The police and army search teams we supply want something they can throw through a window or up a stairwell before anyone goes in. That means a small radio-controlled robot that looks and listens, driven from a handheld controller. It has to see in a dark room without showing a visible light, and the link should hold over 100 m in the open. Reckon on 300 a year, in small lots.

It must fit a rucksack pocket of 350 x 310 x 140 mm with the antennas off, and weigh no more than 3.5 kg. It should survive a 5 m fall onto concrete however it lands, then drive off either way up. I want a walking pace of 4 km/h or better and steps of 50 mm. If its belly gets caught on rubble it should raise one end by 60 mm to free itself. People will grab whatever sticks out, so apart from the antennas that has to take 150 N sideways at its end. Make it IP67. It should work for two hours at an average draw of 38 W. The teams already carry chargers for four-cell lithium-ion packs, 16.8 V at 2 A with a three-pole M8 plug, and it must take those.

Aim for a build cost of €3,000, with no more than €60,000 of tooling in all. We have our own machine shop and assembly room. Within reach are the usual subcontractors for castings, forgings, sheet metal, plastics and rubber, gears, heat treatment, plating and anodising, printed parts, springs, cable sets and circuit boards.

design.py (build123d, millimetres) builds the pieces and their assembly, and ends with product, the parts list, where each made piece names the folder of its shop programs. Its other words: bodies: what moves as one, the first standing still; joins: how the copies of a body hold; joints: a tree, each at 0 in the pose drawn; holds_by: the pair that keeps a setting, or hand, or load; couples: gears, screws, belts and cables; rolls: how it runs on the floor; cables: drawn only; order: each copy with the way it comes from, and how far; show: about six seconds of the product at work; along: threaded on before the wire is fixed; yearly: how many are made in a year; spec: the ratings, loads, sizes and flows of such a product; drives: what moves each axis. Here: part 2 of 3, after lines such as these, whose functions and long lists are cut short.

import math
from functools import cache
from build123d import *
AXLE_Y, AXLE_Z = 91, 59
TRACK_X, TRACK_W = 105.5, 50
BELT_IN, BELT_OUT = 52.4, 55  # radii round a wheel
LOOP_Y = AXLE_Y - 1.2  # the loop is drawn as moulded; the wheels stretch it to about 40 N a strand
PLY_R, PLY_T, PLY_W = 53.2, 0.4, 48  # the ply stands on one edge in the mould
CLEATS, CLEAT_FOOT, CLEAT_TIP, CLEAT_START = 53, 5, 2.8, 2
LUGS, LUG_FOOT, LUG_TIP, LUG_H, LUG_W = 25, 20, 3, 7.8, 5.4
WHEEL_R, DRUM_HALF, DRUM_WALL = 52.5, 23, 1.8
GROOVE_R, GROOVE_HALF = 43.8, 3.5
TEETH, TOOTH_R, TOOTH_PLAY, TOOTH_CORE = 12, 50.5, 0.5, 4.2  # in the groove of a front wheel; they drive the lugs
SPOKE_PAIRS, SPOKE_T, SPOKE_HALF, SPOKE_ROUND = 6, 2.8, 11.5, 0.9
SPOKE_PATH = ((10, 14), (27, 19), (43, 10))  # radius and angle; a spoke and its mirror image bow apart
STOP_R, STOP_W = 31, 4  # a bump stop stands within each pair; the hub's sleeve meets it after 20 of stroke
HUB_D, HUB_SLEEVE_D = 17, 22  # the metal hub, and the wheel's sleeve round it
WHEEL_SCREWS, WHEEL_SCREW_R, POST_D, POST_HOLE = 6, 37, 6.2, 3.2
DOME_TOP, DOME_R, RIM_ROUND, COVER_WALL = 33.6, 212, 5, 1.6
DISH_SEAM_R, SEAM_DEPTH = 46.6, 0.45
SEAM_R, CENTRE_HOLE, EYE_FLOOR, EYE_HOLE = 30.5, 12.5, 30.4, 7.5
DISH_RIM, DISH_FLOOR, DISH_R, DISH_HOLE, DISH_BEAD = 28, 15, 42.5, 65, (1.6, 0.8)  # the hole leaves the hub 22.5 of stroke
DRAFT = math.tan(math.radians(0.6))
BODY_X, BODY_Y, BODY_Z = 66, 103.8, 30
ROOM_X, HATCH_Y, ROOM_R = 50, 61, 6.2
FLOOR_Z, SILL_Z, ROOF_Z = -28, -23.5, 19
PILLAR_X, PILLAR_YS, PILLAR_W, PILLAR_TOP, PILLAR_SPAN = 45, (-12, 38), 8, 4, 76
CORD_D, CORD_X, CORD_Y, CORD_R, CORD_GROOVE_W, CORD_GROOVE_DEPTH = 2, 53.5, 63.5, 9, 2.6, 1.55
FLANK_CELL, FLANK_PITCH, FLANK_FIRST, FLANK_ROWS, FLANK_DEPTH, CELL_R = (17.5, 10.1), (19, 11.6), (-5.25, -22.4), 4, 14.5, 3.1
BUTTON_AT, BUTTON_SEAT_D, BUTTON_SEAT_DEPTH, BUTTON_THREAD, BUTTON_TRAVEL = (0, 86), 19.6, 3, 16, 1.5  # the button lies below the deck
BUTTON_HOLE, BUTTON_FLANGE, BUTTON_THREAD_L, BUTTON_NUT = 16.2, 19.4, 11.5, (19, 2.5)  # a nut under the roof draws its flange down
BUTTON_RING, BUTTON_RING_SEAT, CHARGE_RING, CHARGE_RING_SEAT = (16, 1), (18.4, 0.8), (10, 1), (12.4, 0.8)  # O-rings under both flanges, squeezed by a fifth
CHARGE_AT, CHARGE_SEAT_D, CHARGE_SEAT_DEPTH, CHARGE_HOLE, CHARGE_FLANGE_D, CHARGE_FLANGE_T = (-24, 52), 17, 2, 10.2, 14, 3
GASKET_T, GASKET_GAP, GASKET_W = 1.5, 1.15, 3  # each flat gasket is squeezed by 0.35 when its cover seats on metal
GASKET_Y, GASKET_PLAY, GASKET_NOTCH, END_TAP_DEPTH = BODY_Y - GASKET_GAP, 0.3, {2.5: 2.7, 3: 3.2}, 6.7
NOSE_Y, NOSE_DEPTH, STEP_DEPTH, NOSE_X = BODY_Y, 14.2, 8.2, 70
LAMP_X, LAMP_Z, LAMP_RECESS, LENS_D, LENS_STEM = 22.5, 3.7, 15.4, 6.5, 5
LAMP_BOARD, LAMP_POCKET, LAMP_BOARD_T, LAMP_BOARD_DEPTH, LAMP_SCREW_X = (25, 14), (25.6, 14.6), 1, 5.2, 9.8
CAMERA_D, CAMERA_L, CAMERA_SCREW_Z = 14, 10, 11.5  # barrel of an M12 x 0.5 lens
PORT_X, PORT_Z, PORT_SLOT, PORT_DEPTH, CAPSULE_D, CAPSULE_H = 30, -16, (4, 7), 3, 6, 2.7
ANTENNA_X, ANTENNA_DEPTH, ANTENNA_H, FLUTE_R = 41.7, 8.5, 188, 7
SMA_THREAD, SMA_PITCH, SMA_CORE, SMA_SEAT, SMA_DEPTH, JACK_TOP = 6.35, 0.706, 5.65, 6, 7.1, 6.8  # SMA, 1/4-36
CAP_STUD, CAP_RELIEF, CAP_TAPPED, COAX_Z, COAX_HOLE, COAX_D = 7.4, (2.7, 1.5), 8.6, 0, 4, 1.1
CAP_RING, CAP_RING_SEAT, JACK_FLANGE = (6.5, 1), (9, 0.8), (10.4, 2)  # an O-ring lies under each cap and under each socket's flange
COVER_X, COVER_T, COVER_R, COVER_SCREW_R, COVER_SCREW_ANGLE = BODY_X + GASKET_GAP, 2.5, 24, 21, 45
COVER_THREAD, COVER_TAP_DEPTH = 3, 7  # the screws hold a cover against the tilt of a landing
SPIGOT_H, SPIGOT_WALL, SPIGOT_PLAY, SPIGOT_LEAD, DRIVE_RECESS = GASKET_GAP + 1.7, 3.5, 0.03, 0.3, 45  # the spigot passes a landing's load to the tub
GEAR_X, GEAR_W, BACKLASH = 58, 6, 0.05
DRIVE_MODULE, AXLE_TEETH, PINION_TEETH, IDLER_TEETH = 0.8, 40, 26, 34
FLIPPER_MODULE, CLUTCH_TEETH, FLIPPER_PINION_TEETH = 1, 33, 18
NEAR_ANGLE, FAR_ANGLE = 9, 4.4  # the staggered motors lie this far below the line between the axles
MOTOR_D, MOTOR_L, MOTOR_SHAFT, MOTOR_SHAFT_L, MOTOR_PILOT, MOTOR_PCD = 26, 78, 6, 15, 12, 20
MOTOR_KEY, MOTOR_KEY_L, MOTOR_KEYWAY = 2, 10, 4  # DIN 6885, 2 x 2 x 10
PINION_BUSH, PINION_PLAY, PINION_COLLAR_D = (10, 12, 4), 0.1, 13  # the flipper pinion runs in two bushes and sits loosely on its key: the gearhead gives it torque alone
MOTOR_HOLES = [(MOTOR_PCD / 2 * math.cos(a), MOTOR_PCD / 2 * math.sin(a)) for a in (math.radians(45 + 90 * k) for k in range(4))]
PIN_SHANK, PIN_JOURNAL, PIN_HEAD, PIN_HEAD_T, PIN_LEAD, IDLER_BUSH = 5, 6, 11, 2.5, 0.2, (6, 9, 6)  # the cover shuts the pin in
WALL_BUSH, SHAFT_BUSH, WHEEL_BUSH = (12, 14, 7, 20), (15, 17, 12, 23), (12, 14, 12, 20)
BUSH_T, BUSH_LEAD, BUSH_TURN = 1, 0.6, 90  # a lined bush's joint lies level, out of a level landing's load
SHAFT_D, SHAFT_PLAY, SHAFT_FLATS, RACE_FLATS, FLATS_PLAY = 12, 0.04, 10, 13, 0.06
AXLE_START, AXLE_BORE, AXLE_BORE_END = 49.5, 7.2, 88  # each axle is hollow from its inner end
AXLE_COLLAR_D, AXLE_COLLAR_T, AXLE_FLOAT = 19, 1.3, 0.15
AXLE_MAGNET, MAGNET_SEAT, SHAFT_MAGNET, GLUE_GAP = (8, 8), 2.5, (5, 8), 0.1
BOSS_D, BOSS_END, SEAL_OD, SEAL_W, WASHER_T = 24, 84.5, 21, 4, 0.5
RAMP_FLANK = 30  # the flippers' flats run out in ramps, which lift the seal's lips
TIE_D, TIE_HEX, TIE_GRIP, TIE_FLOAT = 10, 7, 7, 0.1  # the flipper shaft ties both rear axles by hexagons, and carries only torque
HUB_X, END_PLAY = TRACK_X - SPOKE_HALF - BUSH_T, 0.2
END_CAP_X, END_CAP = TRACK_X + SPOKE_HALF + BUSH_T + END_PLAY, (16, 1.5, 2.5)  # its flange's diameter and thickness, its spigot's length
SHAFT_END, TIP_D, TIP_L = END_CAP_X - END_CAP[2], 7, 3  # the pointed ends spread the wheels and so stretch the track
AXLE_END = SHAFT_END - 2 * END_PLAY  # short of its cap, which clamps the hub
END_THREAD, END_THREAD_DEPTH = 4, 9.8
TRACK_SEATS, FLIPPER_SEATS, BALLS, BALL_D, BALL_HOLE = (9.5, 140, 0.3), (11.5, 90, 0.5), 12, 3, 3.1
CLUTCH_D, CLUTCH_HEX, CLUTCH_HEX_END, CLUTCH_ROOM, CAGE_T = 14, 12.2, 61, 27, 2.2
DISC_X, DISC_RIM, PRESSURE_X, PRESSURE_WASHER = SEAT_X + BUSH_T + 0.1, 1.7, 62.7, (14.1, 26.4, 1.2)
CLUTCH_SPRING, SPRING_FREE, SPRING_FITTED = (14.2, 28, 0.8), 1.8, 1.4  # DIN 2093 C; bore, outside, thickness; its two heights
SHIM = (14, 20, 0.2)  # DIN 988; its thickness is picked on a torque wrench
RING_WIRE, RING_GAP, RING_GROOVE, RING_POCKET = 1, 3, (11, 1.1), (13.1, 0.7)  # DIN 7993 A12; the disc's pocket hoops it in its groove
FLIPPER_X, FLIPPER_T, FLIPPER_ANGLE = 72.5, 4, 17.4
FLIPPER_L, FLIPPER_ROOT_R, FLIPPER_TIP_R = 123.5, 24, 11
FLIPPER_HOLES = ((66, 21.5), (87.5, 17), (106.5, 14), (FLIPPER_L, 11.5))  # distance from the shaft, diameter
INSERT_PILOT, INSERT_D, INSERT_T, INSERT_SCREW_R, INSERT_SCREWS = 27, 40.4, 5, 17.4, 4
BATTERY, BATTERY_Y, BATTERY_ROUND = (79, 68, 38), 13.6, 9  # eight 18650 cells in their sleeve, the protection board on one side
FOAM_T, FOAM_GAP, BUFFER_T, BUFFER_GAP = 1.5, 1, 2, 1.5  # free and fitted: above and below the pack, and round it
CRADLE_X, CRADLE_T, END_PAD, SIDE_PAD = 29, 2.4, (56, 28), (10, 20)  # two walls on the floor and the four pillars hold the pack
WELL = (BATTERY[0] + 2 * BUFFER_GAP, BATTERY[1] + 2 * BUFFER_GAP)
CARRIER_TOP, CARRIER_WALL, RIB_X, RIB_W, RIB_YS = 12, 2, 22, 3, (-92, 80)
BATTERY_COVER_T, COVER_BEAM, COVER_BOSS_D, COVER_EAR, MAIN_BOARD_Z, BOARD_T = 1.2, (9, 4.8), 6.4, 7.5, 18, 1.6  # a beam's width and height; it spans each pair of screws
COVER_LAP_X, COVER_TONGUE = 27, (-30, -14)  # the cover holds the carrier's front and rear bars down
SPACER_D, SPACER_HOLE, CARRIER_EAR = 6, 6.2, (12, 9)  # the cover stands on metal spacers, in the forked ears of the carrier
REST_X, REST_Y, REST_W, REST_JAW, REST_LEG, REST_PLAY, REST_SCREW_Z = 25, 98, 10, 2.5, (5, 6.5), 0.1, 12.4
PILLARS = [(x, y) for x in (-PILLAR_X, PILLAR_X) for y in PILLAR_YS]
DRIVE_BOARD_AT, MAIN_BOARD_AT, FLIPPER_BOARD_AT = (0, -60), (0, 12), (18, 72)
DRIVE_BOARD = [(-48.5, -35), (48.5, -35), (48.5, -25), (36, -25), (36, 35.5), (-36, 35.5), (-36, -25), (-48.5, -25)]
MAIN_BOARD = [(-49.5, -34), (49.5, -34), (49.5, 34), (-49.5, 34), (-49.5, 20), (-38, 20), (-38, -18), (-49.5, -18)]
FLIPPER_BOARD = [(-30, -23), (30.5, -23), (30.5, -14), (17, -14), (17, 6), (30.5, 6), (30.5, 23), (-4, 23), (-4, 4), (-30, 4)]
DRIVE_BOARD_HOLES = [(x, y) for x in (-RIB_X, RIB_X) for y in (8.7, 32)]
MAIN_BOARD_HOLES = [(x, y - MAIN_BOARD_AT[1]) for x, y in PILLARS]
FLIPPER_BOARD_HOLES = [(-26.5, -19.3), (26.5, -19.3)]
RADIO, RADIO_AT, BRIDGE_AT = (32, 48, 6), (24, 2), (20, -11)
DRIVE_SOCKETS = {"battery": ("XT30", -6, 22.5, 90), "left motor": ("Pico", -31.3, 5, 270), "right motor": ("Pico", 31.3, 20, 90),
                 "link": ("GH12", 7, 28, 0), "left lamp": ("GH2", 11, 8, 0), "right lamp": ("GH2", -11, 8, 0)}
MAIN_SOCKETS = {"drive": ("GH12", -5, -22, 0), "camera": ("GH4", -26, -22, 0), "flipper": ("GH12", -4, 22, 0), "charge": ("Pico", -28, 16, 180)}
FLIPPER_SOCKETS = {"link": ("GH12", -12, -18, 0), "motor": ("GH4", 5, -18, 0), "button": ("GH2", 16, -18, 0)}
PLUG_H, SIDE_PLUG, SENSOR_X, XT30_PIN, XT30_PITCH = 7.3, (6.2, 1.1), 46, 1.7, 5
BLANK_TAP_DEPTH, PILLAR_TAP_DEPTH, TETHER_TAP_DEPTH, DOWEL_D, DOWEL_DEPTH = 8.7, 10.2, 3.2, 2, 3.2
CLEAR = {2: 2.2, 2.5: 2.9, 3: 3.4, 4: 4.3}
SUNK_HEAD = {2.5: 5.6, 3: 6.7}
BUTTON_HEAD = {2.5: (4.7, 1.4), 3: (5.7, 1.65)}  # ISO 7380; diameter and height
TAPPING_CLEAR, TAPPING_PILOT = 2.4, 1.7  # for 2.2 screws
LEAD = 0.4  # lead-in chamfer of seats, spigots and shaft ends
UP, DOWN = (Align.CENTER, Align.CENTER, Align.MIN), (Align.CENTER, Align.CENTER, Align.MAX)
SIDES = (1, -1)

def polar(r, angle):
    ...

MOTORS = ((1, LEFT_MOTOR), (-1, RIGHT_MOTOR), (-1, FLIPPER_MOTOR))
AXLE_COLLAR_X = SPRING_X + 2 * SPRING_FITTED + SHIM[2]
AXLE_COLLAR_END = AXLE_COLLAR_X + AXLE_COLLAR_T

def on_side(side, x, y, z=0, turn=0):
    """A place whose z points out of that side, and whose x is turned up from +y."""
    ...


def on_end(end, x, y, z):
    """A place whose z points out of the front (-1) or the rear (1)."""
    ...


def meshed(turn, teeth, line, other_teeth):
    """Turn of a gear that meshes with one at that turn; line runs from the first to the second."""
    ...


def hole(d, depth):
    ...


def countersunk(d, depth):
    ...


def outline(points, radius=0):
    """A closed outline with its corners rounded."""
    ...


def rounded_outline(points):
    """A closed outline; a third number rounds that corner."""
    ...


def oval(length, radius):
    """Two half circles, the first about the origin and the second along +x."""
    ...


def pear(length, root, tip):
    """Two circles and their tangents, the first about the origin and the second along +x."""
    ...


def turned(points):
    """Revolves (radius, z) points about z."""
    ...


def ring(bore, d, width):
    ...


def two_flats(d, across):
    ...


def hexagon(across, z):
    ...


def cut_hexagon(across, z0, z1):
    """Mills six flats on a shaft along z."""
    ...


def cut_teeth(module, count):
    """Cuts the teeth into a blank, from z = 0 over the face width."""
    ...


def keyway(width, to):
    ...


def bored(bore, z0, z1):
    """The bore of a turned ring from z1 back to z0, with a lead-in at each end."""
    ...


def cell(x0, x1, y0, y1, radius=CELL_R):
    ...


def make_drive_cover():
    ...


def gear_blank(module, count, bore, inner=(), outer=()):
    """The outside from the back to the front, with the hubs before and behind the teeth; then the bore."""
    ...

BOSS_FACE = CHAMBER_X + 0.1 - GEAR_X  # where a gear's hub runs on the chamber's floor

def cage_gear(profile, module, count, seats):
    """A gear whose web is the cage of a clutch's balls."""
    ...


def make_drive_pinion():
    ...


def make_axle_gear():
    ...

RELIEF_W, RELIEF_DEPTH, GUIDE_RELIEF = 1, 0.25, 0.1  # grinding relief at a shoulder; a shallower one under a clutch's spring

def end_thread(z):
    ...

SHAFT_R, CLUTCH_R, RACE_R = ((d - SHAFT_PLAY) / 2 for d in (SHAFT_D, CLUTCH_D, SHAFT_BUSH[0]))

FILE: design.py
RING_X = DISC_X + RING_POCKET[1] - RING_WIRE  # the flank of the groove that takes the springs' force
CLUTCH_X, AXLE_SHOULDER_X = RING_X + RING_GROOVE[1], HUB_X - END_PLAY
AXLE_FLATS_X = AXLE_SHOULDER_X + LEAD  # a front axle's flats end within the hub's lead-in
SEAL_LEAD = (0.5, 1.3)  # depth and length of the cone that opens the seal's lips
BORE_POINT = AXLE_BORE / 2 / math.tan(math.radians(70))


def shoulder(r, z, way, relief):
    """From a journal of radius r into the shoulder at z, which lies that way."""
    return [(r, z - way * RELIEF_W), (r - relief, z - way * RELIEF_W), (r - relief, z)][::way] if relief else [(r, z)]


def axle_outside(end, grooves=True):
    """Journal of the wall bush, seat of the clutch, collar, journal of the shaft bush and seal, seat of the wheel. On an axle z = 0 is the middle of the robot."""
    collar, groove = AXLE_COLLAR_D / 2, RING_GROOVE[0] / 2
    return [(SHAFT_R - LEAD, AXLE_START), (SHAFT_R, AXLE_START + 2 * LEAD), *([(SHAFT_R, RING_X), (groove, RING_X), (groove, CLUTCH_X)] if grooves else [(SHAFT_R, CLUTCH_X)]),
            (CLUTCH_R, CLUTCH_X), *shoulder(CLUTCH_R, AXLE_COLLAR_X, 1, GUIDE_RELIEF * grooves), (collar, AXLE_COLLAR_X), (collar, AXLE_COLLAR_END),
            *shoulder(RACE_R, AXLE_COLLAR_END, -1, RELIEF_DEPTH * grooves), (RACE_R, AXLE_SHOULDER_X - SEAL_LEAD[1]), (RACE_R - SEAL_LEAD[0], AXLE_SHOULDER_X),
            *shoulder(SHAFT_R, AXLE_SHOULDER_X, -1, RELIEF_DEPTH * grooves), (SHAFT_R, end - TIP_L), (TIP_D / 2, end)]


def axle_blank(end):
    """What front and rear axles share."""
    turned([*axle_outside(end), (0, end), (0, AXLE_BORE_END + BORE_POINT), (AXLE_BORE / 2, AXLE_BORE_END), (AXLE_BORE / 2, AXLE_START)])
    cut_hexagon(CLUTCH_HEX, CLUTCH_X, CLUTCH_HEX_END)
    end_thread(end)


def make_axle():
    """A front axle; two flats drive the wheel's hub."""
    with BuildPart() as axle:
        axle_blank(AXLE_END)
        with Locations(*[(0, way * (SHAFT_FLATS + SHAFT_D) / 2, AXLE_FLATS_X) for way in SIDES]):
            Box(SHAFT_D, SHAFT_D, AXLE_END, align=UP, mode=Mode.SUBTRACT)
        with Locations((0, 0, AXLE_START + MAGNET_SEAT)):
            hole(AXLE_MAGNET[0] + GLUE_GAP, MAGNET_SEAT)
    return axle.part


# On the hubs z = 0 is the middle of the track
HUB_FLANGE_D, HUB_FLATS, HUB_FLATS_Z, HUB_GROOVE = 20, 14.6, -5, (0.6, -9, -6)  # the groove's depth and its flanks; it locks the wheel on its hub
HUB_BACK, HUB_SHOULDER, HUB_FRONT = (x - TRACK_X for x in (BOSS_END + 0.5, AXLE_SHOULDER_X, END_CAP_X))
HUB_BORE, HUB_SKIRT_R = (SHAFT_D + FLATS_PLAY / 2, SHAFT_FLATS + FLATS_PLAY), SHAFT_BUSH[0] / 2 + 0.1
HUB_NOTCH = [(HUB_D / 2 - depth, z) for depth, z in ((0, HUB_GROOVE[1]), (HUB_GROOVE[0], HUB_GROOVE[1]), (HUB_GROOVE[0], HUB_GROOVE[2]), (0, HUB_GROOVE[2]))]
HUB_SKIRT = [(HUB_SKIRT_R + LEAD, HUB_BACK), (HUB_SKIRT_R, HUB_BACK + LEAD), (HUB_SKIRT_R, HUB_SHOULDER), (SHAFT_D / 2 + LEAD, HUB_SHOULDER), (SHAFT_FLATS / 2, HUB_SHOULDER + 1.4)]
DRIVE_HUB_PROFILE = [(HUB_FLANGE_D / 2, HUB_BACK), (HUB_FLANGE_D / 2, -SPOKE_HALF), (HUB_D / 2, -SPOKE_HALF), *HUB_NOTCH, (HUB_D / 2, HUB_FRONT), (SHAFT_FLATS / 2, HUB_FRONT), *HUB_SKIRT[::-1]]
IDLER_HUB_PROFILE = [(HUB_D / 2, -SPOKE_HALF), *HUB_NOTCH, (HUB_D / 2, SPOKE_HALF), *bored(WHEEL_BUSH[1], -SPOKE_HALF, SPOKE_HALF)]


@cache
def make_drive_hub():
    """A front wheel is moulded over it; its skirt shields the seal."""
    with BuildPart() as hub:
        turned(DRIVE_HUB_PROFILE)
        with Locations(*[(0, way * (HUB_FLATS + HUB_D) / 2, HUB_FLATS_Z) for way in SIDES]):
            Box(HUB_D, HUB_D, HUB_FRONT - HUB_FLATS_Z, align=UP, mode=Mode.SUBTRACT)
        extrude(two_flats(*HUB_BORE), -HUB_BACK, both=True, mode=Mode.SUBTRACT)
    return hub.part


@cache
def make_idler_hub():
    """A rear wheel is moulded over it; it takes two plastic collar bushes, which run dry and don't rust."""
    with BuildPart() as hub:
        turned(IDLER_HUB_PROFILE)
    return hub.part


SPIGOT_R = (SHAFT_FLATS - SHAFT_PLAY) / 2
END_CAP_PROFILE = [(SPIGOT_R - LEAD, -END_CAP[2]), (SPIGOT_R, LEAD - END_CAP[2]), (SPIGOT_R, 0), (END_CAP[0] / 2, 0), (END_CAP[0] / 2, END_CAP[1]),
                   (CLEAR[END_THREAD] / 2, END_CAP[1]), (CLEAR[END_THREAD] / 2, -END_CAP[2])]


def make_end_cap():
    """Keeps a wheel on its shaft."""
    with BuildPart() as cap:
        turned(END_CAP_PROFILE)
    return cap.part


# ---- Flipper drive
PINION_BACK, PINION_FRONT = BOSS_FACE, COVER_X - SPIGOT_H - 0.1 - GEAR_X  # its thrust faces
PINION_JOURNAL_R, PINION_JOURNAL_L = (PINION_BUSH[0] - 0.03) / 2, PINION_BUSH[2] - 0.1


def pinion_hub(face, teeth, way):
    end = face + way * PINION_JOURNAL_L
    return [(PINION_COLLAR_D / 2, teeth), (PINION_COLLAR_D / 2, face), (PINION_JOURNAL_R, face), (PINION_JOURNAL_R, end - way * LEAD), (PINION_JOURNAL_R - LEAD, end)][::way]


FLIPPER_PINION_PROFILE = gear_blank(FLIPPER_MODULE, FLIPPER_PINION_TEETH, MOTOR_SHAFT + PINION_PLAY, pinion_hub(PINION_BACK, 0, -1), pinion_hub(PINION_FRONT, GEAR_W, 1))
CLUTCH_GEAR_PROFILE = gear_blank(FLIPPER_MODULE, CLUTCH_TEETH, CLUTCH_D)


def make_flipper_pinion():
    with BuildPart() as gear:
        turned(FLIPPER_PINION_PROFILE)
        cut_teeth(FLIPPER_MODULE, FLIPPER_PINION_TEETH)
        keyway(MOTOR_KEY, MOTOR_KEYWAY)
    return gear.part


def make_clutch_gear():
    return cage_gear(CLUTCH_GEAR_PROFILE, FLIPPER_MODULE, CLUTCH_TEETH, FLIPPER_SEATS)


REAR_FLATS = RACE_FLATS - FLATS_PLAY  # milled before hardening; the flipper slides on by hand
RACE_FLATS_X = BOSS_END + (SHAFT_BUSH[0] - REAR_FLATS) / 2 / math.tan(math.radians(RAMP_FLANK))
TIE_SOCKET = (TIE_HEX + FLATS_PLAY / 2, TIE_GRIP + 0.5)  # across its flats, and its depth
TIE_SHOULDER, TIE_END = AXLE_START - TIE_FLOAT, AXLE_START + TIE_GRIP
TIE_TIP = [(TIE_D / 2, TIE_SHOULDER), (0.58 * TIE_HEX, TIE_SHOULDER), (0.58 * TIE_HEX, TIE_END - 1), (TIE_HEX / 2 - LEAD, TIE_END)]


def make_flipper_axle():
    """A rear axle; two flats drive its flipper, and the idler runs on its end."""
    flat = outline([(SHAFT_BUSH[0] / 2, BOSS_END), (REAR_FLATS / 2, RACE_FLATS_X), (REAR_FLATS / 2, HUB_X), (SHAFT_BUSH[0] / 2, HUB_X)])
    with BuildPart() as axle:
        axle_blank(SHAFT_END)
        for turn in (0, 180):
            extrude(Rot(0, 0, turn) * (Plane.YZ * flat), SHAFT_D, both=True, mode=Mode.SUBTRACT)
        extrude(hexagon(TIE_SOCKET[0], AXLE_START), TIE_SOCKET[1], mode=Mode.SUBTRACT)
    return axle.part


def make_flipper_shaft():
    with BuildPart() as shaft:
        turned([(0, -TIE_END), *[(r, -z) for r, z in TIE_TIP[::-1]], *TIE_TIP, (0, TIE_END)])
        cut_hexagon(TIE_HEX, -TIE_END, -TIE_SHOULDER)
        cut_hexagon(TIE_HEX, TIE_SHOULDER, TIE_END)
        with Locations(on_end(1, 0, TIE_D / 2, SENSOR_X)):  # its magnet lies across it
            hole(SHAFT_MAGNET[0] + GLUE_GAP, TIE_D)
    return shaft.part


def make_flipper():
    with BuildPart() as flipper:
        with BuildSketch():
            add(pear(FLIPPER_L, FLIPPER_ROOT_R, FLIPPER_TIP_R))
            for distance, d in ((0, INSERT_PILOT + 0.2), *FLIPPER_HOLES):
                with Locations((distance, 0)):
                    Circle(d / 2, mode=Mode.SUBTRACT)
        extrude(amount=FLIPPER_T, dir=(0, 0, 1))
        with Locations(Rot(180, 0, 0)):
            with PolarLocations(INSERT_SCREW_R, INSERT_SCREWS, 45):
                countersunk(3, FLIPPER_T)
    return flipper.part


INSERT_X = FLIPPER_X + FLIPPER_T
INSERT_FLOOR, INSERT_END, INSERT_GRIP = (x - INSERT_X for x in (BOSS_END + 0.1 + WASHER_T, AXLE_SHOULDER_X, RACE_FLATS_X))
INSERT_BORE, INSERT_LEAD = (SHAFT_BUSH[0], RACE_FLATS + FLATS_PLAY / 2), 1.2  # its cone clears the ramps of the axle's flats
INSERT_CUP_R, INSERT_WALL, INSERT_HUB_R, INSERT_CONE = BOSS_D / 2 + 0.3, 2, HUB_FLANGE_D / 2, (10, 12.2)  # the cone passes under the screws of a springing wheel
INSERT_PILOT_PROFILE = [(INSERT_PILOT / 2 - LEAD, -FLIPPER_T), (INSERT_PILOT / 2, LEAD - FLIPPER_T), (INSERT_PILOT / 2, 0)]
INSERT_OUTSIDE = [(INSERT_HUB_R - 1, INSERT_END), (INSERT_HUB_R, INSERT_END - 1), (INSERT_HUB_R, INSERT_CONE[1]), (INSERT_CUP_R + INSERT_WALL, INSERT_CONE[0]),
                  (INSERT_CUP_R + INSERT_WALL, INSERT_T), (INSERT_D / 2, INSERT_T)]
INSERT_INSIDE = [(INSERT_CUP_R, -FLIPPER_T), (INSERT_CUP_R, INSERT_FLOOR), (SHAFT_BUSH[0] / 2 + INSERT_LEAD, INSERT_FLOOR), (RACE_FLATS / 2, INSERT_GRIP + INSERT_LEAD)]
INSERT_PROFILE = [*INSERT_PILOT_PROFILE, (INSERT_D / 2, 0), *INSERT_OUTSIDE[::-1], (RACE_FLATS / 2, INSERT_END), *INSERT_INSIDE[::-1]]


def make_flipper_insert():
    """Shut in between its thrust washer and the idler's bush; it cups the cover's boss and shields the seal."""
    with BuildPart() as insert:
        turned(INSERT_PROFILE)
        extrude(two_flats(*INSERT_BORE), INSERT_END, dir=(0, 0, 1), mode=Mode.SUBTRACT)
        with Locations((0, 0, INSERT_T)):
            with PolarLocations(INSERT_SCREW_R, INSERT_SCREWS, 45):
                hole(3, INSERT_T)
    return insert.part


# ---- Wheels and tracks; z points outward, from the middle of the track
POST_TURN = 180 / SPOKE_PAIRS  # a screw post stands within each pair of spokes, and is the foot of its bump stop
RING_R = GROOVE_R - COVER_WALL
WHEEL_POST_IN = COVER_WALL - DISH_FLOOR
TOOTH_CORES = [Pos(*polar((GROOVE_R + TOOTH_R) / 2, 360 * (k + 0.5) / TEETH)) for k in range(TEETH)]


def spoke():
    with BuildSketch(mode=Mode.PRIVATE) as sketch:
        with BuildLine(mode=Mode.PRIVATE) as middle:
            ThreePointArc(*[polar(*p) for p in SPOKE_PATH])
        arc = middle.edges()[0]
        flanks = [[arc @ t + (arc @ t - arc.arc_center).normalized() * way * SPOKE_T / 2 for t in (-0.02, 0.5, 1.02)] for way in SIDES]
        with BuildLine():
            for flank in flanks:
                ThreePointArc(*flank)
            for k in (0, 2):
                Line(flanks[0][k], flanks[1][k])
        make_face()
    return sketch.sketch


def windows():
    """The openings inside a pair of spokes and between two pairs, at the spokes' edge."""
    with BuildSketch(mode=Mode.PRIVATE) as sketch:
        Circle(RING_R)
        Circle(HUB_SLEEVE_D / 2, mode=Mode.SUBTRACT)
        with PolarLocations(0, SPOKE_PAIRS, POST_TURN):
            add([spoke(), Rot(180, 0, 0) * spoke(), Pos(STOP_R + STOP_W / 2, 0) * oval(RING_R - STOP_R, STOP_W / 2)], mode=Mode.SUBTRACT)
    faces = [sketch.faces().sort_by_distance((*polar(STOP_R - 1, turn), 0))[0] for turn in (2 * POST_TURN, 3 * POST_TURN)]
    on_rims = lambda face: [v for v in face.vertices() if not HUB_SLEEVE_D / 2 + 0.1 < math.hypot(v.X, v.Y) < RING_R - 0.1]
    return [face.fillet_2d(SPOKE_ROUND, on_rims(face)) for face in faces]


def opening(window):
    """Through the spokes' width, drafted from the parting in their middle."""
    with BuildPart(mode=Mode.PRIVATE) as part:
        extrude(window, SPOKE_HALF, dir=(0, 0, 1))
        draft(part.faces().filter_by(Plane.XY, reverse=True), Plane.XY.offset(SPOKE_HALF), -math.degrees(math.atan(DRAFT)))
        mirror(about=Plane.XY)
    return part.part


def lug(grow=0):
    """A guide lug; y = 0 is the inside of the belt."""
    return outline([(-LUG_TIP / 2 - grow, -LUG_H), (LUG_TIP / 2 + grow, -LUG_H), (LUG_FOOT / 2 + grow, 0.3), (-LUG_FOOT / 2 - grow, 0.3)])


def sprung_wheel(hub, core):
    """Drum, guide groove, spokes, bump stops and screw posts in one piece of TPU 60 D, moulded over its hub, whose least radius is core. Cover and dish keep the drum round."""
    drum_draft, web = DRAFT * (DRUM_HALF - GROOVE_HALF), GROOVE_HALF + COVER_WALL
    half = [(GROOVE_R, GROOVE_HALF - 0.5), (WHEEL_R, GROOVE_HALF), (WHEEL_R - drum_draft, DRUM_HALF), (WHEEL_R - DRUM_WALL + drum_draft, DRUM_HALF), (WHEEL_R - DRUM_WALL, web),
            (GROOVE_R, web - 0.4), (GROOVE_R - 0.1, SPOKE_HALF), (core - 0.2, SPOKE_HALF)]
    openings = [opening(face) for face in windows()]
    with BuildPart(mode=Mode.PRIVATE) as post:
        turned([(0, WHEEL_POST_IN), (POST_D / 2 + DRAFT * WHEEL_POST_IN, WHEEL_POST_IN), (POST_D / 2, 0), (POST_D / 2 - DRAFT * SPOKE_HALF, SPOKE_HALF), (0, SPOKE_HALF)])
    with BuildPart(mode=Mode.PRIVATE) as screw_hole:
        turned([(0, WHEEL_POST_IN), (POST_HOLE / 2 - DRAFT * WHEEL_POST_IN, WHEEL_POST_IN), (POST_HOLE / 2, 0), (POST_HOLE / 2 + DRAFT * SPOKE_HALF, SPOKE_HALF), (0, SPOKE_HALF)])
    turned(half + [(r, -z) for r, z in half[::-1]])
    with PolarLocations(0, SPOKE_PAIRS):
        add(openings, mode=Mode.SUBTRACT)
    with PolarLocations(WHEEL_SCREW_R, WHEEL_SCREWS, POST_TURN):
        add(post.part)
        add(screw_hole.part, mode=Mode.SUBTRACT)
    add(hub, mode=Mode.SUBTRACT)


@cache
def make_wheel():
    """A front wheel: the teeth in its groove drive the track's lugs."""
    hub = make_drive_hub()
    with BuildSketch() as teeth:
        Circle(TOOTH_R)
        Circle(GROOVE_R - 0.3, mode=Mode.SUBTRACT)
        for k in range(TEETH):
            add(Rot(0, 0, 360 * k / TEETH) * Pos(0, BELT_IN - 2 * TOOTH_PLAY) * lug(-TOOTH_PLAY), mode=Mode.SUBTRACT)
    with BuildPart() as wheel:
        sprung_wheel(hub, HUB_FLATS / 2)
        extrude(teeth.sketch, GROOVE_HALF + 0.3, both=True)
        with Locations(*TOOTH_CORES):  # cored to an even wall
            for turn in (0, 180):
                Cone(TOOTH_CORE / 2, TOOTH_CORE / 2 + DRAFT * SPOKE_HALF, SPOKE_HALF, rotation=(turn, 0, 0), align=UP, mode=Mode.SUBTRACT)
    return wheel.part


@cache
def make_idler_wheel():
    hub = make_idler_hub()
    with BuildPart() as wheel:
        sprung_wheel(hub, HUB_D / 2 - HUB_GROOVE[0])
    return wheel.part


def dome_z(r, inset=0):
    return DOME_TOP - DOME_R + math.sqrt((DOME_R - inset) ** 2 - r ** 2)


DRUM_EDGE = WHEEL_R - DRAFT * (DRUM_HALF - GROOVE_HALF)
SKIRT_PLAY, SKIRT_T, SKIRT_H = 0.4, 1.1, 3  # the play takes up the scatter of two mouldings
SKIRT_R, EYE_Z = WHEEL_R - DRUM_WALL - SKIRT_PLAY, EYE_FLOOR - COVER_WALL


def skirt(way):
    """The pilot of a cover in the drum, from the inside of its wall round to its outer edge."""
    points = [(SKIRT_R - SKIRT_T, DRUM_HALF + 1), (SKIRT_R - SKIRT_T + 0.1, DRUM_HALF - SKIRT_H), (SKIRT_R - LEAD, DRUM_HALF - SKIRT_H), (SKIRT_R - 0.03, DRUM_HALF - SKIRT_H + LEAD),
              (SKIRT_R, DRUM_HALF), (DRUM_EDGE, DRUM_HALF)]
    return [(r, way * z) for r, z in points]


def seam(r, z, way):
    """The section of a fine groove in a face that looks that way."""
    return outline([(r + x, z + way * (up - SEAM_DEPTH)) for x, up in ((-0.2, 0), (0.2, 0), (0.5, 1), (-0.5, 1))[::way]])


@cache
def make_wheel_cover():
    eye, knee = CENTRE_HOLE / 2, DRUM_EDGE - RIM_ROUND
    with BuildPart() as cover:
        with BuildSketch(Plane.XZ):
            with BuildLine():
                Polyline(*skirt(1))
                ThreePointArc(skirt(1)[-1], (knee + RIM_ROUND * 0.72, DRUM_HALF + RIM_ROUND * 0.68), (knee, dome_z(knee)))
                RadiusArc((knee, dome_z(knee)), (eye + 0.1, dome_z(eye + 0.1)), -DOME_R)
                Polyline((eye + 0.1, dome_z(eye + 0.1)), (eye, EYE_FLOOR), (EYE_HOLE / 2 + 0.02, EYE_FLOOR), (EYE_HOLE / 2, EYE_Z), (eye + 1.2, EYE_Z), (eye + 1.3, dome_z(eye + 1.3, COVER_WALL)))
                RadiusArc((eye + 1.3, dome_z(eye + 1.3, COVER_WALL)), (knee - 0.5, dome_z(knee - 0.5, COVER_WALL)), DOME_R - COVER_WALL)
                RadiusArc((knee - 0.5, dome_z(knee - 0.5, COVER_WALL)), skirt(1)[0], 2.6)
            make_face()
            add(seam(SEAM_R, dome_z(SEAM_R), 1), mode=Mode.SUBTRACT)
        revolve(axis=Axis.Z)
        reach = dome_z(WHEEL_SCREW_R, COVER_WALL / 2) - SPOKE_HALF
        with Locations((0, 0, SPOKE_HALF)):
            with PolarLocations(WHEEL_SCREW_R, WHEEL_SCREWS, POST_TURN):
                Cone(2.7, 2.7 + DRAFT * reach, reach, align=UP)
                Cone(1.2, 1.2 - DRAFT * reach, reach - 1, align=UP, mode=Mode.SUBTRACT)
    return cover.part


@cache
def make_wheel_dish():
    """The inner face of a wheel."""
    edge, (wide, high) = DISH_HOLE / 2, DISH_BEAD
    floor = [(DISH_R - 1, -DISH_FLOOR), (edge + wide, -DISH_FLOOR), (edge + wide - 0.3, -DISH_FLOOR - high), (edge + 0.3, -DISH_FLOOR - high)]
    with BuildPart() as dish:
        turned([*skirt(-1), (DRUM_EDGE - 0.08, -DISH_RIM, RIM_ROUND - 0.3), (DISH_R + 1, -DISH_RIM, 2.5), *floor, (DISH_HOLE / 2 + 0.05, -DISH_FLOOR), (DISH_HOLE / 2, WHEEL_POST_IN),
                (DISH_R + 0.5, WHEEL_POST_IN), (DISH_R + 2.5, COVER_WALL - DISH_RIM, 0.8), (SKIRT_R - SKIRT_T - 0.1, COVER_WALL - DISH_RIM, 1.8)])
        revolve(Plane.XZ * seam(DISH_SEAM_R, -DISH_RIM, -1), Axis.Z, mode=Mode.SUBTRACT)
        with Locations((0, 0, WHEEL_POST_IN)):
            with PolarLocations(WHEEL_SCREW_R, WHEEL_SCREWS, POST_TURN):
                hole(POST_HOLE, COVER_WALL)
    return dish.part


def along_track(radius, count, start, pitch_r=BELT_OUT):
    """Places round the loop, even at pitch_r, each with its y pointing outward; the loop's length lies along x."""
    run, arc = 2 * LOOP_Y, math.pi * pitch_r
    places = []
    for k in range(count):
        half, s = divmod(start + k * 2 * (run + arc) / count, run + arc)
        place = Pos(s - LOOP_Y, 0) if s < run else Pos(LOOP_Y, 0) * Rot(0, 0, -180 * (s - run) / arc)
        places.append(Rot(0, 0, 180 * half) * place * Pos(0, radius))
    return places


def make_track_ply():
    with BuildPart() as ply:
        with BuildSketch(Plane.XY.offset(-TRACK_W / 2)):
            SlotCenterToCenter(2 * LOOP_Y, 2 * (PLY_R + PLY_T))
            SlotCenterToCenter(2 * LOOP_Y, 2 * PLY_R, mode=Mode.SUBTRACT)
        extrude(amount=PLY_W)
    return ply.part


@cache
def make_track():
    """Pressed in rubber round its cord ply; the front wheel's teeth drive its lugs, so the pull doesn't rest on its tension."""
    high, pitch_r = AXLE_Z - BELT_OUT, PLY_R + PLY_T / 2
    with BuildPart() as track:
        with BuildSketch():
            SlotCenterToCenter(2 * LOOP_Y, 2 * BELT_OUT)
            with Locations(*along_track(BELT_OUT, CLEATS, CLEAT_START)):
                Polygon((-CLEAT_FOOT / 2 - 0.1, -0.3), (CLEAT_FOOT / 2 + 0.1, -0.3), (CLEAT_TIP / 2, high), (-CLEAT_TIP / 2, high), align=None)
            SlotCenterToCenter(2 * LOOP_Y, 2 * BELT_IN, mode=Mode.SUBTRACT)
        extrude(amount=TRACK_W / 2, both=True)
        with BuildSketch():
            with Locations(*along_track(BELT_IN, LUGS, -math.pi * pitch_r / 2, pitch_r)):
                add(lug())
        extrude(amount=LUG_W / 2, both=True)
        add(make_track_ply(), mode=Mode.SUBTRACT)
    return track.part


# ---- Carrier, battery cover, boards; z = 0 is the underside
CARRIER_H = CARRIER_TOP - PILLAR_TOP
FRAME = (WELL[0] + 2 * CARRIER_WALL, WELL[1] + 2 * CARRIER_WALL)
BOARD_SCREWS = [(x + at[0], y + at[1]) for at, holes in ((DRIVE_BOARD_AT, DRIVE_BOARD_HOLES), (FLIPPER_BOARD_AT, FLIPPER_BOARD_HOLES)) for x, y in holes]
COVER_TIP = PILLAR_X + COVER_BOSS_D / 2 + 0.8
PEG_D, PEG_HOLE, PEGS = 1.8, 2.3, [(side * (WELL[0] + CARRIER_WALL) / 2, PILLAR_YS[side < 0] - side * 5.9) for side in SIDES]


def make_carrier():
    """Passes round the battery, bridges the three motors and carries two boards."""
    with BuildPart() as carrier:
        with BuildSketch():
            with Locations((0, BATTERY_Y)):
                RectangleRounded(*FRAME, 3)
            with Locations(*[(side * RIB_X, sum(RIB_YS) / 2) for side in SIDES]):
                Rectangle(RIB_W, RIB_YS[1] - RIB_YS[0])
            with Locations((0, RIB_YS[0] + RIB_W / 2)):
                Rectangle(2 * RIB_X, RIB_W)
            with Locations(*[(side * (PILLAR_X - 2.7), y) for side in SIDES for y in PILLAR_YS]):
                RectangleRounded(*CARRIER_EAR, 0.5)
            with Locations(*BOARD_SCREWS):
                Circle(3)
            with Locations(*[(x, y - 7) for x, y in BOARD_SCREWS[-2:]]):
                Rectangle(5, 14)
            with Locations(*[Pos(x, y) * Rot(0, 0, 180 * (x < 0)) for x, y in PILLARS]):
                add(oval(SPACER_D, SPACER_HOLE / 2), mode=Mode.SUBTRACT)
            with Locations((0, BATTERY_Y)):
                RectangleRounded(*WELL, 1, mode=Mode.SUBTRACT)
        extrude(amount=CARRIER_H)
        with BuildSketch(Plane.YZ):
            with Locations(*[(y, z - PILLAR_TOP) for _, (y, z) in MOTORS]):
                Circle(MOTOR_D / 2 + 0.1)
        extrude(amount=ROOM_X, both=True, mode=Mode.SUBTRACT)
        with Locations(*[(x, y, CARRIER_H) for x, y in BOARD_SCREWS]):
            hole(TAPPING_PILOT, 6)
        with Locations(*[(x, y, CARRIER_H) for x, y in PEGS]):
            Cylinder(PEG_D / 2, BATTERY_COVER_T, align=UP)
    return carrier.part

def battery_cover_outline():
    """Four ears, between which the battery's leads rise; a lap over the carrier's front bar, and a tongue over its rear bar."""
    (front, rear), waist, lap, bar = PILLAR_YS, BATTERY[0] / 2 - 5, BATTERY_Y - FRAME[1] / 2, BATTERY_Y + FRAME[1] / 2 + 1
    half = [(COVER_LAP_X, lap, 1), (COVER_LAP_X, front - COVER_EAR, CELL_R), (COVER_TIP, front - COVER_EAR, CELL_R), (COVER_TIP, front + COVER_EAR, CELL_R), (waist, front + COVER_EAR, CELL_R),
            (waist, rear - COVER_EAR, CELL_R), (COVER_TIP, rear - COVER_EAR, CELL_R), (COVER_TIP, rear + COVER_EAR, CELL_R)]
    left, right = COVER_TONGUE
    tongue = [(right, rear + COVER_EAR, CELL_R), (right, bar, 1), (left, bar, 1), (left, rear + COVER_EAR, CELL_R)]
    return rounded_outline(half + tongue + [(-x, y, r) for x, y, r in half[::-1]])


def cover_beams():
    return [cell(-COVER_TIP, COVER_TIP, y - COVER_BEAM[0] / 2, y + COVER_BEAM[0] / 2) for y in PILLAR_YS]


def make_battery_cover():
    """Presses the battery between its pads, and carries the main board."""
    with BuildPart() as cover:
        extrude(battery_cover_outline(), BATTERY_COVER_T, dir=(0, 0, 1))
        for beam in cover_beams():
            extrude(beam, COVER_BEAM[1], dir=(0, 0, 1))
        with Locations(*[(x, y, MAIN_BOARD_Z - CARRIER_TOP) for x, y in PILLARS]):
            Cylinder(COVER_BOSS_D / 2, MAIN_BOARD_Z - CARRIER_TOP, align=DOWN)
            hole(CLEAR[3], MAIN_BOARD_Z - CARRIER_TOP)
        with Locations(*[(x, y, BATTERY_COVER_T) for x, y in PEGS]):
            hole(PEG_HOLE, BATTERY_COVER_T)
    return cover.part


def make_board_rest():
    """Lies in the corner of a tunnel's roof, screwed to the side wall, and takes a board's edge in a slot. With a slot in each face it fits either side."""
    low, (leg, foot) = CARRIER_TOP - REST_JAW, REST_LEG
    edge = -DRIVE_BOARD_AT[1] - DRIVE_BOARD[0][1] + 2 * REST_PLAY
    with BuildPart() as rest:
        with BuildSketch(Plane.XZ):
            add(rounded_outline([(REST_X, low, 1), (ROOM_X - leg, low, 1), (ROOM_X - leg, foot, 1), (ROOM_X, foot), (ROOM_X, ROOF_Z, ROOM_R), (REST_X, ROOF_Z, 1)]))
        extrude(amount=REST_W / 2, both=True)
        mouth = [(REST_W / 2 - LEAD, BOARD_T / 2 + REST_PLAY), (REST_W / 2, BOARD_T / 2 + REST_PLAY + LEAD)]
        half = [(REST_Y - edge, BOARD_T / 2 + REST_PLAY), *mouth]
        for way in SIDES:
            extrude(Pos(0, 0, CARRIER_TOP + BOARD_T / 2) * (Plane.YZ * outline([(way * y, k * z) for k in SIDES for y, z in half[::k]])), ROOM_X, dir=(1, 0, 0), mode=Mode.SUBTRACT)
        with Locations(on_side(1, ROOM_X, 0, REST_SCREW_Z)):
            hole(TAPPING_PILOT, 8)
    return rest.part


def pad(size, thickness):
    with BuildPart() as part:
        with BuildSketch():
            RectangleRounded(*size, 2)
        extrude(amount=thickness)
    return part.part


def make_battery_pad():
    return pad((BATTERY[0] - 2 * BATTERY_ROUND, BATTERY[1] - 8), FOAM_T)


def make_end_pad():
    return pad(END_PAD, BUFFER_T)


def make_side_pad():
    return pad(SIDE_PAD, BUFFER_T)


def board(corners, holes, d, thickness=BOARD_T, radius=1, pins=()):
    with BuildPart() as part:
        with BuildSketch():
            add(outline(corners, radius))
            with Locations(*holes):
                Circle(d / 2, mode=Mode.SUBTRACT)
            for pin in pins:
                with Locations(pin):
                    Circle(XT30_PIN / 2, mode=Mode.SUBTRACT)
        extrude(amount=thickness, dir=(0, 0, 1))
    return part.part


LAMP_BOARD_CORNERS = [(i * LAMP_BOARD[0] / 2, k * LAMP_BOARD[1] / 2) for i, k in ((-1, -1), (1, -1), (1, 1), (-1, 1))]
LAMP_BOARD_HOLES = [(way * LAMP_SCREW_X, 0) for way in SIDES]


def make_drive_board():
    _, x, y, _ = DRIVE_SOCKETS["battery"]
    return board(DRIVE_BOARD, DRIVE_BOARD_HOLES, 2.7, pins=((x, y), (x, y - XT30_PITCH)))


def make_main_board():
    return board(MAIN_BOARD, MAIN_BOARD_HOLES, 3.2)


def make_flipper_board():
    return board(FLIPPER_BOARD, FLIPPER_BOARD_HOLES, 2.7)


def make_lamp_board():
    return board(LAMP_BOARD_CORNERS, LAMP_BOARD_HOLES, 2.2, LAMP_BOARD_T, 2)


# ---- Bought parts
def screw(d, length, head, key, key_depth, top):
    """head: its outline from the shank outward and up."""
    with BuildPart() as part:
        turned([(0, -length), (d * 0.38, -length), (d / 2, d * 0.12 - length), *head, (0, top)])
        extrude(hexagon(key, top), key_depth, dir=(0, 0, -1), mode=Mode.SUBTRACT)
    return part.part


def sunk_screw(d, length):
    return screw(d, length, [(d / 2, (d - SUNK_HEAD[d]) / 2), (SUNK_HEAD[d] / 2, 0)], d - 1, 0.44 * d, 0)


def cap_screw(d, length, head):
    return screw(d, length, [(d / 2, 0), (head / 2, 0), (head / 2, 0.9 * d), (head / 2 - 0.1 * d, d)], min(d - 0.5, 3), 0.55 * d, d)


def tapping_screw(d, length, head, high):
    with BuildPart() as part:
        turned([(0, -length), (0.1 * d, -length), (d / 2, 0.8 * d - length), (d / 2, 0), (head / 2, 0), (head / 2, 0.55 * high), (0.33 * head, high), (0, high)])
        with Locations((0, 0, high)):
            for turn in (0, 90):
                Box(d, 0.2 * d, high / 2, rotation=(0, 0, turn), align=DOWN, mode=Mode.SUBTRACT)
    return part.part


def make_lid_screw():
    return sunk_screw(3, 8)


def make_deck_screw():
    return sunk_screw(3, 10)


def make_plate_screw():
    return sunk_screw(2.5, 8)


def button_screw(d, length):
    head, high = BUTTON_HEAD[d]
    return screw(d, length, [(d / 2, 0), (head / 2, 0), (head / 2, 0.3), (0.76 * d, high - 0.5), (0.44 * d, high)], d - 1, 0.36 * d, high)


def make_cover_screw():
    return button_screw(COVER_THREAD, 10)


def make_pad_screw():
    return button_screw(2.5, 8)


def make_tether_screw():
    return button_screw(2.5, 4)


def make_motor_screw():
    return cap_screw(2.5, 8, 4.5)


def make_carrier_screw():
    return cap_screw(3, 25, 5.5)


def make_carrier_spacer():
    return ring(3.2, SPACER_D, CARRIER_H)


def make_nose_screw():
    return cap_screw(2, 4, 3.8)


def make_wheel_screw():
    return cap_screw(END_THREAD, 12, 7)


def make_dish_screw():
    return tapping_screw(2.9, 38, 5.5, 2.4)


def make_board_screw():
    return tapping_screw(2.2, 6.5, 4.2, 1.8)


def make_rest_screw():
    return tapping_screw(2.2, 9.5, 4.2, 1.8)


def make_dowel():
    with BuildPart() as dowel:
        Cylinder(DOWEL_D / 2, 5, align=UP)
        chamfer(dowel.edges().filter_by(GeomType.CIRCLE), 0.2)
    return dowel.part


def make_clutch_ball():
    with BuildPart() as ball:
        Sphere(BALL_D / 2)
    return ball.part


def make_clutch_spring():
    """As fitted, pressed down from its free height; the outer edge stands on z = 0."""
    bore, d, thickness = CLUTCH_SPRING
    with BuildPart() as spring:
        turned([(d / 2, 0), (d / 2, thickness), (bore / 2, SPRING_FITTED), (bore / 2, SPRING_FITTED - thickness)])
    return spring.part


def make_clutch_shim():
    return ring(*SHIM)


def make_clutch_ring():
    gap = math.degrees(2 * math.asin(RING_GAP / SHAFT_D))
    with BuildPart() as part:
        Torus(SHAFT_D / 2, RING_WIRE / 2, major_angle=360 - gap)
    return part.part


def make_shaft_seal():
    """The back, with the dust lip, lies on z = 0. The sprung lip faces the weather, so water presses it shut; grease fills the room between the lips."""
    r, rim = RACE_R, SEAL_OD / 2
    with BuildPart() as seal:
        turned([(rim - 0.3, 0), (rim, 0.5), (rim, SEAL_W - 0.5), (rim - 0.3, SEAL_W), (rim - 0.9, SEAL_W), (rim - 0.9, 1.2), (r + 1.3, 1.2), (r + 1.6, 3.4), (r + 0.8, 3.6), (r, 2.8), (r + 0.8, 1.2),
                (r, 0.4), (r, 0.1), (r + 0.9, 0)])
    return seal.part


def collar_bush(bore, d, length, collar):
    """The collar's underside lies on z = 0, the body runs along -z, the joint lies at -y."""
    with BuildPart() as bush:
        with Locations((0, 0, BUSH_T - length)):
            Cylinder(d / 2, length, align=UP)
        chamfer(bush.edges().filter_by(GeomType.CIRCLE).sort_by(Axis.Z)[0], BUSH_LEAD, BUSH_LEAD * math.tan(math.radians(20)), reference=bush.faces().filter_by(GeomType.CYLINDER)[0])
        Cylinder(collar / 2, BUSH_T, align=UP)
        Cylinder(bore / 2, 3 * length, mode=Mode.SUBTRACT)
        fillet(bush.edges().filter_by(GeomType.CIRCLE).group_by(Axis.Z)[-1].sort_by(SortBy.RADIUS)[0], 0.9 * BUSH_T)  # the bend
        with Locations((0, -collar / 2, 0)):
            Box(0.1 + 0.008 * d, collar, 3 * length, mode=Mode.SUBTRACT)  # the joint
    return bush.part


def make_wall_bush():
    return collar_bush(*WALL_BUSH)


def make_shaft_bush():
    return collar_bush(*SHAFT_BUSH)


def make_wheel_bush():
    """Moulded in one piece; the collar's underside lies on z = 0."""
    bore, d, length, collar = WHEEL_BUSH
    with BuildPart() as bush:
        turned([(bore / 2, BUSH_T - length), (d / 2 - 0.45, BUSH_T - length), (d / 2, BUSH_T - length + 0.8), (d / 2, 0), (collar / 2, 0), (collar / 2, BUSH_T, 0.2),
                (bore / 2 + 0.3, BUSH_T), (bore / 2, BUSH_T - 0.3)])
    return bush.part


def make_pinion_bush():
    return ring(*PINION_BUSH)


def make_idler_bush():
    return ring(*IDLER_BUSH)


def make_thrust_washer():
    return ring(SHAFT_BUSH[0] + 0.2, BOSS_D, WASHER_T)


def rod(d, length):
    with BuildPart() as part:
        Cylinder(d / 2, length, align=UP)
    return part.part


def make_axle_magnet():
    return rod(*AXLE_MAGNET)


def make_shaft_magnet():
    return rod(*SHAFT_MAGNET)


def gearmotor(gearhead):
    """The face lies on z = 0, the shaft points to +z."""
    r, pilot = MOTOR_D / 2, MOTOR_PILOT / 2 - 0.02
    with BuildPart() as motor:
        turned([(0, -MOTOR_L - 2), (4, -MOTOR_L - 2), (4, -MOTOR_L), (r - 0.8, -MOTOR_L), (r, 0.8 - MOTOR_L), (r, -gearhead - 0.5), (r - 0.4, -gearhead - 0.5), (r - 0.4, -gearhead),
                (r, -gearhead), (r, -LEAD), (r - LEAD, 0), (pilot, 0), (pilot, 2 - LEAD), (pilot - LEAD, 2), (MOTOR_SHAFT / 2 + 0.05, 2),
                (MOTOR_SHAFT / 2 + 0.05, -8), (0, -8)])
        with Locations(*[(way * 8, 0, -MOTOR_L) for way in SIDES]):  # terminals
            Box(0.5, 2.8, 3, align=DOWN)
        with Locations(*MOTOR_HOLES):
            hole(2.5, 5.5)
    return motor.part


def make_drive_motor():
    return gearmotor(27)


def make_flipper_motor():
    return gearmotor(36)


def make_motor_shaft():
    with BuildPart() as shaft:
        turned([(0, -7.9), (MOTOR_SHAFT / 2, -7.9), (MOTOR_SHAFT / 2, MOTOR_SHAFT_L - LEAD), (MOTOR_SHAFT / 2 - LEAD, MOTOR_SHAFT_L), (0, MOTOR_SHAFT_L)])
        with Locations((0, 0, MOTOR_SHAFT_L - 1 - MOTOR_KEY_L)):  # its key
            Box(MOTOR_KEYWAY - 0.2, MOTOR_KEY - 0.02, MOTOR_KEY_L, align=(Align.MIN, Align.CENTER, Align.MIN))
    return shaft.part


def make_battery():
    with BuildPart() as pack:
        Box(*BATTERY, align=UP)
        fillet(pack.edges().filter_by(Axis.Y), BATTERY_ROUND)
    return pack.part


def make_lid_cord():
    with BuildPart() as cord:
        with BuildSketch(mode=Mode.PRIVATE) as path:
            RectangleRounded(2 * CORD_X, 2 * CORD_Y, CORD_R)
        with BuildSketch(Plane.XZ):
            with Locations((CORD_X, 0)):
                Circle(CORD_D / 2)
        sweep(path=path.sketch.wires()[0])
    return cord.part


def o_ring(bore, cord):
    with BuildPart() as part:
        Torus((bore + cord) / 2, cord / 2)
    return part.part


def make_cap_ring():
    return o_ring(*CAP_RING)


def make_button_ring():
    return o_ring(*BUTTON_RING)


def make_charge_ring():
    return o_ring(*CHARGE_RING)


def make_camera():
    with BuildPart() as camera:
        Cylinder(CAMERA_D / 2, CAMERA_L, align=UP)
        chamfer(camera.edges().sort_by(Axis.Z)[-1], 0.8)
        Box(18, 18, 6, align=DOWN)
        with BuildSketch():
            SlotCenterToCenter(2 * CAMERA_SCREW_Z, 5, rotation=90)
            with GridLocations(0, 2 * CAMERA_SCREW_Z, 1, 2):
                Circle(CLEAR[2] / 2, mode=Mode.SUBTRACT)
        extrude(amount=-1)
    return camera.part


def make_lamp_lens():
    with BuildPart() as lens:
        turned([(0, -1.5), (LENS_STEM / 2, -1.5), (LENS_STEM / 2, 0), (LENS_D / 2, 0), (LENS_D / 2, 2.4), (0, 2.4)])
        with Locations((0, 0, 2.4)):
            Sphere(LENS_D / 2, arc_size1=0, align=UP)
    return lens.part


def make_microphone():
    with BuildPart() as capsule:
        Cylinder(CAPSULE_D / 2, CAPSULE_H, align=UP)
    return capsule.part


def make_vent():
    with BuildPart() as vent:
        Cylinder(CAPSULE_D / 2, 0.5, align=UP)
    return vent.part


def make_antenna_socket():
    """A front-mounting jack; its flange shuts an O-ring in."""
    with BuildPart() as socket:
        turned([(0, -SMA_SEAT - 1), (1.5, -SMA_SEAT - 1), (1.5, -SMA_SEAT), (SMA_THREAD / 2, -SMA_SEAT), (SMA_THREAD / 2, JACK_TOP), (0, JACK_TOP)])
        extrude(two_flats(JACK_FLANGE[0], JACK_FLANGE[0] - 0.9), JACK_FLANGE[1], dir=(0, 0, 1))
    return socket.part


def make_lead_bush():
    bore = COAX_D / 2 - 0.05
    with BuildPart() as bush:
        turned([(bore, -1), (3, -1), (3, 0), (COAX_HOLE / 2 + 0.2, 0), (COAX_HOLE / 2 + 0.2, 3.4), (COAX_HOLE / 2 - 0.3, 4), (bore, 4)])
    return bush.part


def make_antenna():
    foot, high = JACK_FLANGE
    with BuildPart() as antenna:
        turned([(foot / 2, high), (2.2, 17.5), (1.5, 18), (1.05, ANTENNA_H - 7), (1.8, ANTENNA_H - 7), (1.8, ANTENNA_H, 0.6), (0, ANTENNA_H),
                (0, JACK_TOP), (SMA_THREAD / 2, JACK_TOP), (SMA_THREAD / 2, high)])
    return antenna.part


def make_button_body():
    with BuildPart() as body:
        turned([(0, -15.5), (7, -15.5), (7, -BUTTON_THREAD_L), (BUTTON_THREAD / 2, -BUTTON_THREAD_L), (BUTTON_THREAD / 2, 0), (BUTTON_FLANGE / 2, 0), (BUTTON_FLANGE / 2, 1.2), (8, 2),
                (6.05, 2), (6.05, -3), (0, -3)])
    return body.part


def make_button():
    with BuildPart() as button:
        turned([(0, BUTTON_TRAVEL - 3), (6, BUTTON_TRAVEL - 3), (6, 2.6, 0.8), (0, 2.6)])
    return button.part


def make_charge_socket():
    with BuildPart() as socket:
        turned([(0, -15), (2.4, -15), (2.4, -12), (5, -12), (5, 0), (CHARGE_FLANGE_D / 2, 0), (CHARGE_FLANGE_D / 2, CHARGE_FLANGE_T - LEAD), (CHARGE_FLANGE_D / 2 - LEAD, CHARGE_FLANGE_T),
                (4, CHARGE_FLANGE_T), (4, -4), (2.7, -4), (2.7, 2.5), (0, 2.5)])
    return socket.part


def panel_nut(d, across, thickness):
    with BuildPart() as nut:
        extrude(hexagon(across, 0), thickness, dir=(0, 0, -1))
        hole(d, thickness)
    return nut.part


def make_charge_nut():
    return panel_nut(10, 12, 2.5)


def make_button_nut():
    return panel_nut(BUTTON_THREAD, *BUTTON_NUT)


def make_radio():
    with BuildPart() as radio:
        Box(RADIO[0], RADIO[1], 1, align=UP)
        with Locations((0, 2.5, 1)):  # shield
            Box(RADIO[0] - 3, RADIO[1] - 8, RADIO[2] - 1, align=UP)
        with Locations(*[(x, 2.5 - RADIO[1] / 2, 1) for x in (4, 11)]):  # U.FL sockets
            Cylinder(1.3, 2, align=UP)
    return radio.part


def make_motor_bridge():
    """MultiPowerSO-30."""
    with BuildPart() as chip:
        Box(16, 17.2, 2.3, align=UP)
        with GridLocations(17.5, 1, 2, 15):
            Box(1.5, 0.5, 0.3, align=UP)
    return chip.part


def gh_socket(pins):
    """A top-entry JST GH header with its latched plug."""
    width = 1.25 * pins + 3.25
    with BuildPart() as socket:
        with Locations((0, 0.35)):
            Box(width, 4.25, 4.2, align=UP)
            Box(width - 2, 3, PLUG_H, align=UP)
        with Locations((0, 2.2, 4.2)):
            Box(3, 0.8, 2.4, align=UP)
    return socket.part


def make_gh2_socket():
    return gh_socket(2)


def make_gh4_socket():
    return gh_socket(4)


def make_gh12_socket():
    return gh_socket(12)


def make_pico_socket():
    with BuildPart() as socket:
        Box(8, 7, 2, align=UP)
        with Locations((0, -4.5, 0.2)):
            Box(6.5, 3, 1.8, align=UP)
    return socket.part


def make_xt30_socket():
    with BuildPart() as socket:
        with Locations((-2.5, 8.6)):
            Box(10.2, 9.2, 5.2, align=UP)
        with Locations((-2.5, 19, 0.2)):
            Box(9.8, 12, 4.8, align=UP)
    return socket.part


# ---- Places in the product
BODY = Pos(0, 0, AXLE_Z)
NOSE = BODY * Pos(0, -NOSE_Y, 0)
BOARDS = {"drive": (DRIVE_BOARD_AT, CARRIER_TOP, DRIVE_SOCKETS), "main": (MAIN_BOARD_AT, MAIN_BOARD_Z, MAIN_SOCKETS), "flipper": (FLIPPER_BOARD_AT, CARRIER_TOP, FLIPPER_SOCKETS)}
SOCKET_NAMES = {"GH2": "GH2 socket", "GH4": "GH4 socket", "GH12": "GH12 socket", "Pico": "Motor socket", "XT30": "Battery socket"}
LEFT_PINION_TURN = meshed(0, AXLE_TEETH, -NEAR_ANGLE, PINION_TEETH)
IDLER_TURN = meshed(0, AXLE_TEETH, -FAR_ANGLE, IDLER_TEETH)
RIGHT_PINION_TURN = meshed(IDLER_TURN, IDLER_TEETH, -FAR_ANGLE, PINION_TEETH)
FLIPPER_PINION_TURN = meshed(FLIPPER_ANGLE, CLUTCH_TEETH, 180 + NEAR_ANGLE, FLIPPER_PINION_TEETH)
WHEELS = [(side, end) for end in (-1, 1) for side in SIDES]


def at_side(side, x, y, z=0, turn=0):
    return BODY * on_side(side, x, y, z, turn)


def at_end(end, x, y, z):
    return BODY * on_end(end, x, y, z)


def at_axle(side, end, x=0):
    """On an axle, and turned with it."""
    return at_side(side, x, end * AXLE_Y, turn=90 if end < 0 else FLIPPER_ANGLE)


def at_board(name):
    at, z, _ = BOARDS[name]
    return BODY * Pos(*at, z)


def at_lamp_board(side):
    return at_end(1, side * LAMP_X, -NOSE_Y - LAMP_BOARD_DEPTH, 0)


def socket_places(kind):
    places = [at_board(name) * Pos(x, y, BOARD_T) * Rot(0, 0, turn) for name, (_, _, sockets) in BOARDS.items() for k, x, y, turn in sockets.values() if k == kind]
    return places + [at_lamp_board(side) * Pos(0, 0, LAMP_BOARD_T) for side in SIDES if kind == "GH2"]


if __name__ == "__main__":
    lid_screw, deck_screw, plate_screw, cover_screw, motor_screw = make_lid_screw(), make_deck_screw(), make_plate_screw(), make_cover_screw(), make_motor_screw()
    nose_screw, wheel_screw, dish_screw, board_screw, carrier_screw = make_nose_screw(), make_wheel_screw(), make_dish_screw(), make_board_screw(), make_carrier_screw()
    drive_motor, motor_shaft, drive_pinion, axle_gear, axle = make_drive_motor(), make_motor_shaft(), make_drive_pinion(), make_axle_gear(), make_axle()
    drive_cover, wall_bush, wheel_bush, pinion_bush, end_cap = make_drive_cover(), make_wall_bush(), make_wheel_bush(), make_pinion_bush(), make_end_cap()
    flipper_axle, ball, spring, pad_screw = make_flipper_axle(), make_clutch_ball(), make_clutch_spring(), make_pad_screw()
    gasket_x, gasket_y = BODY_X + (GASKET_GAP - GASKET_T) / 2, GASKET_Y + (GASKET_GAP - GASKET_T) / 2
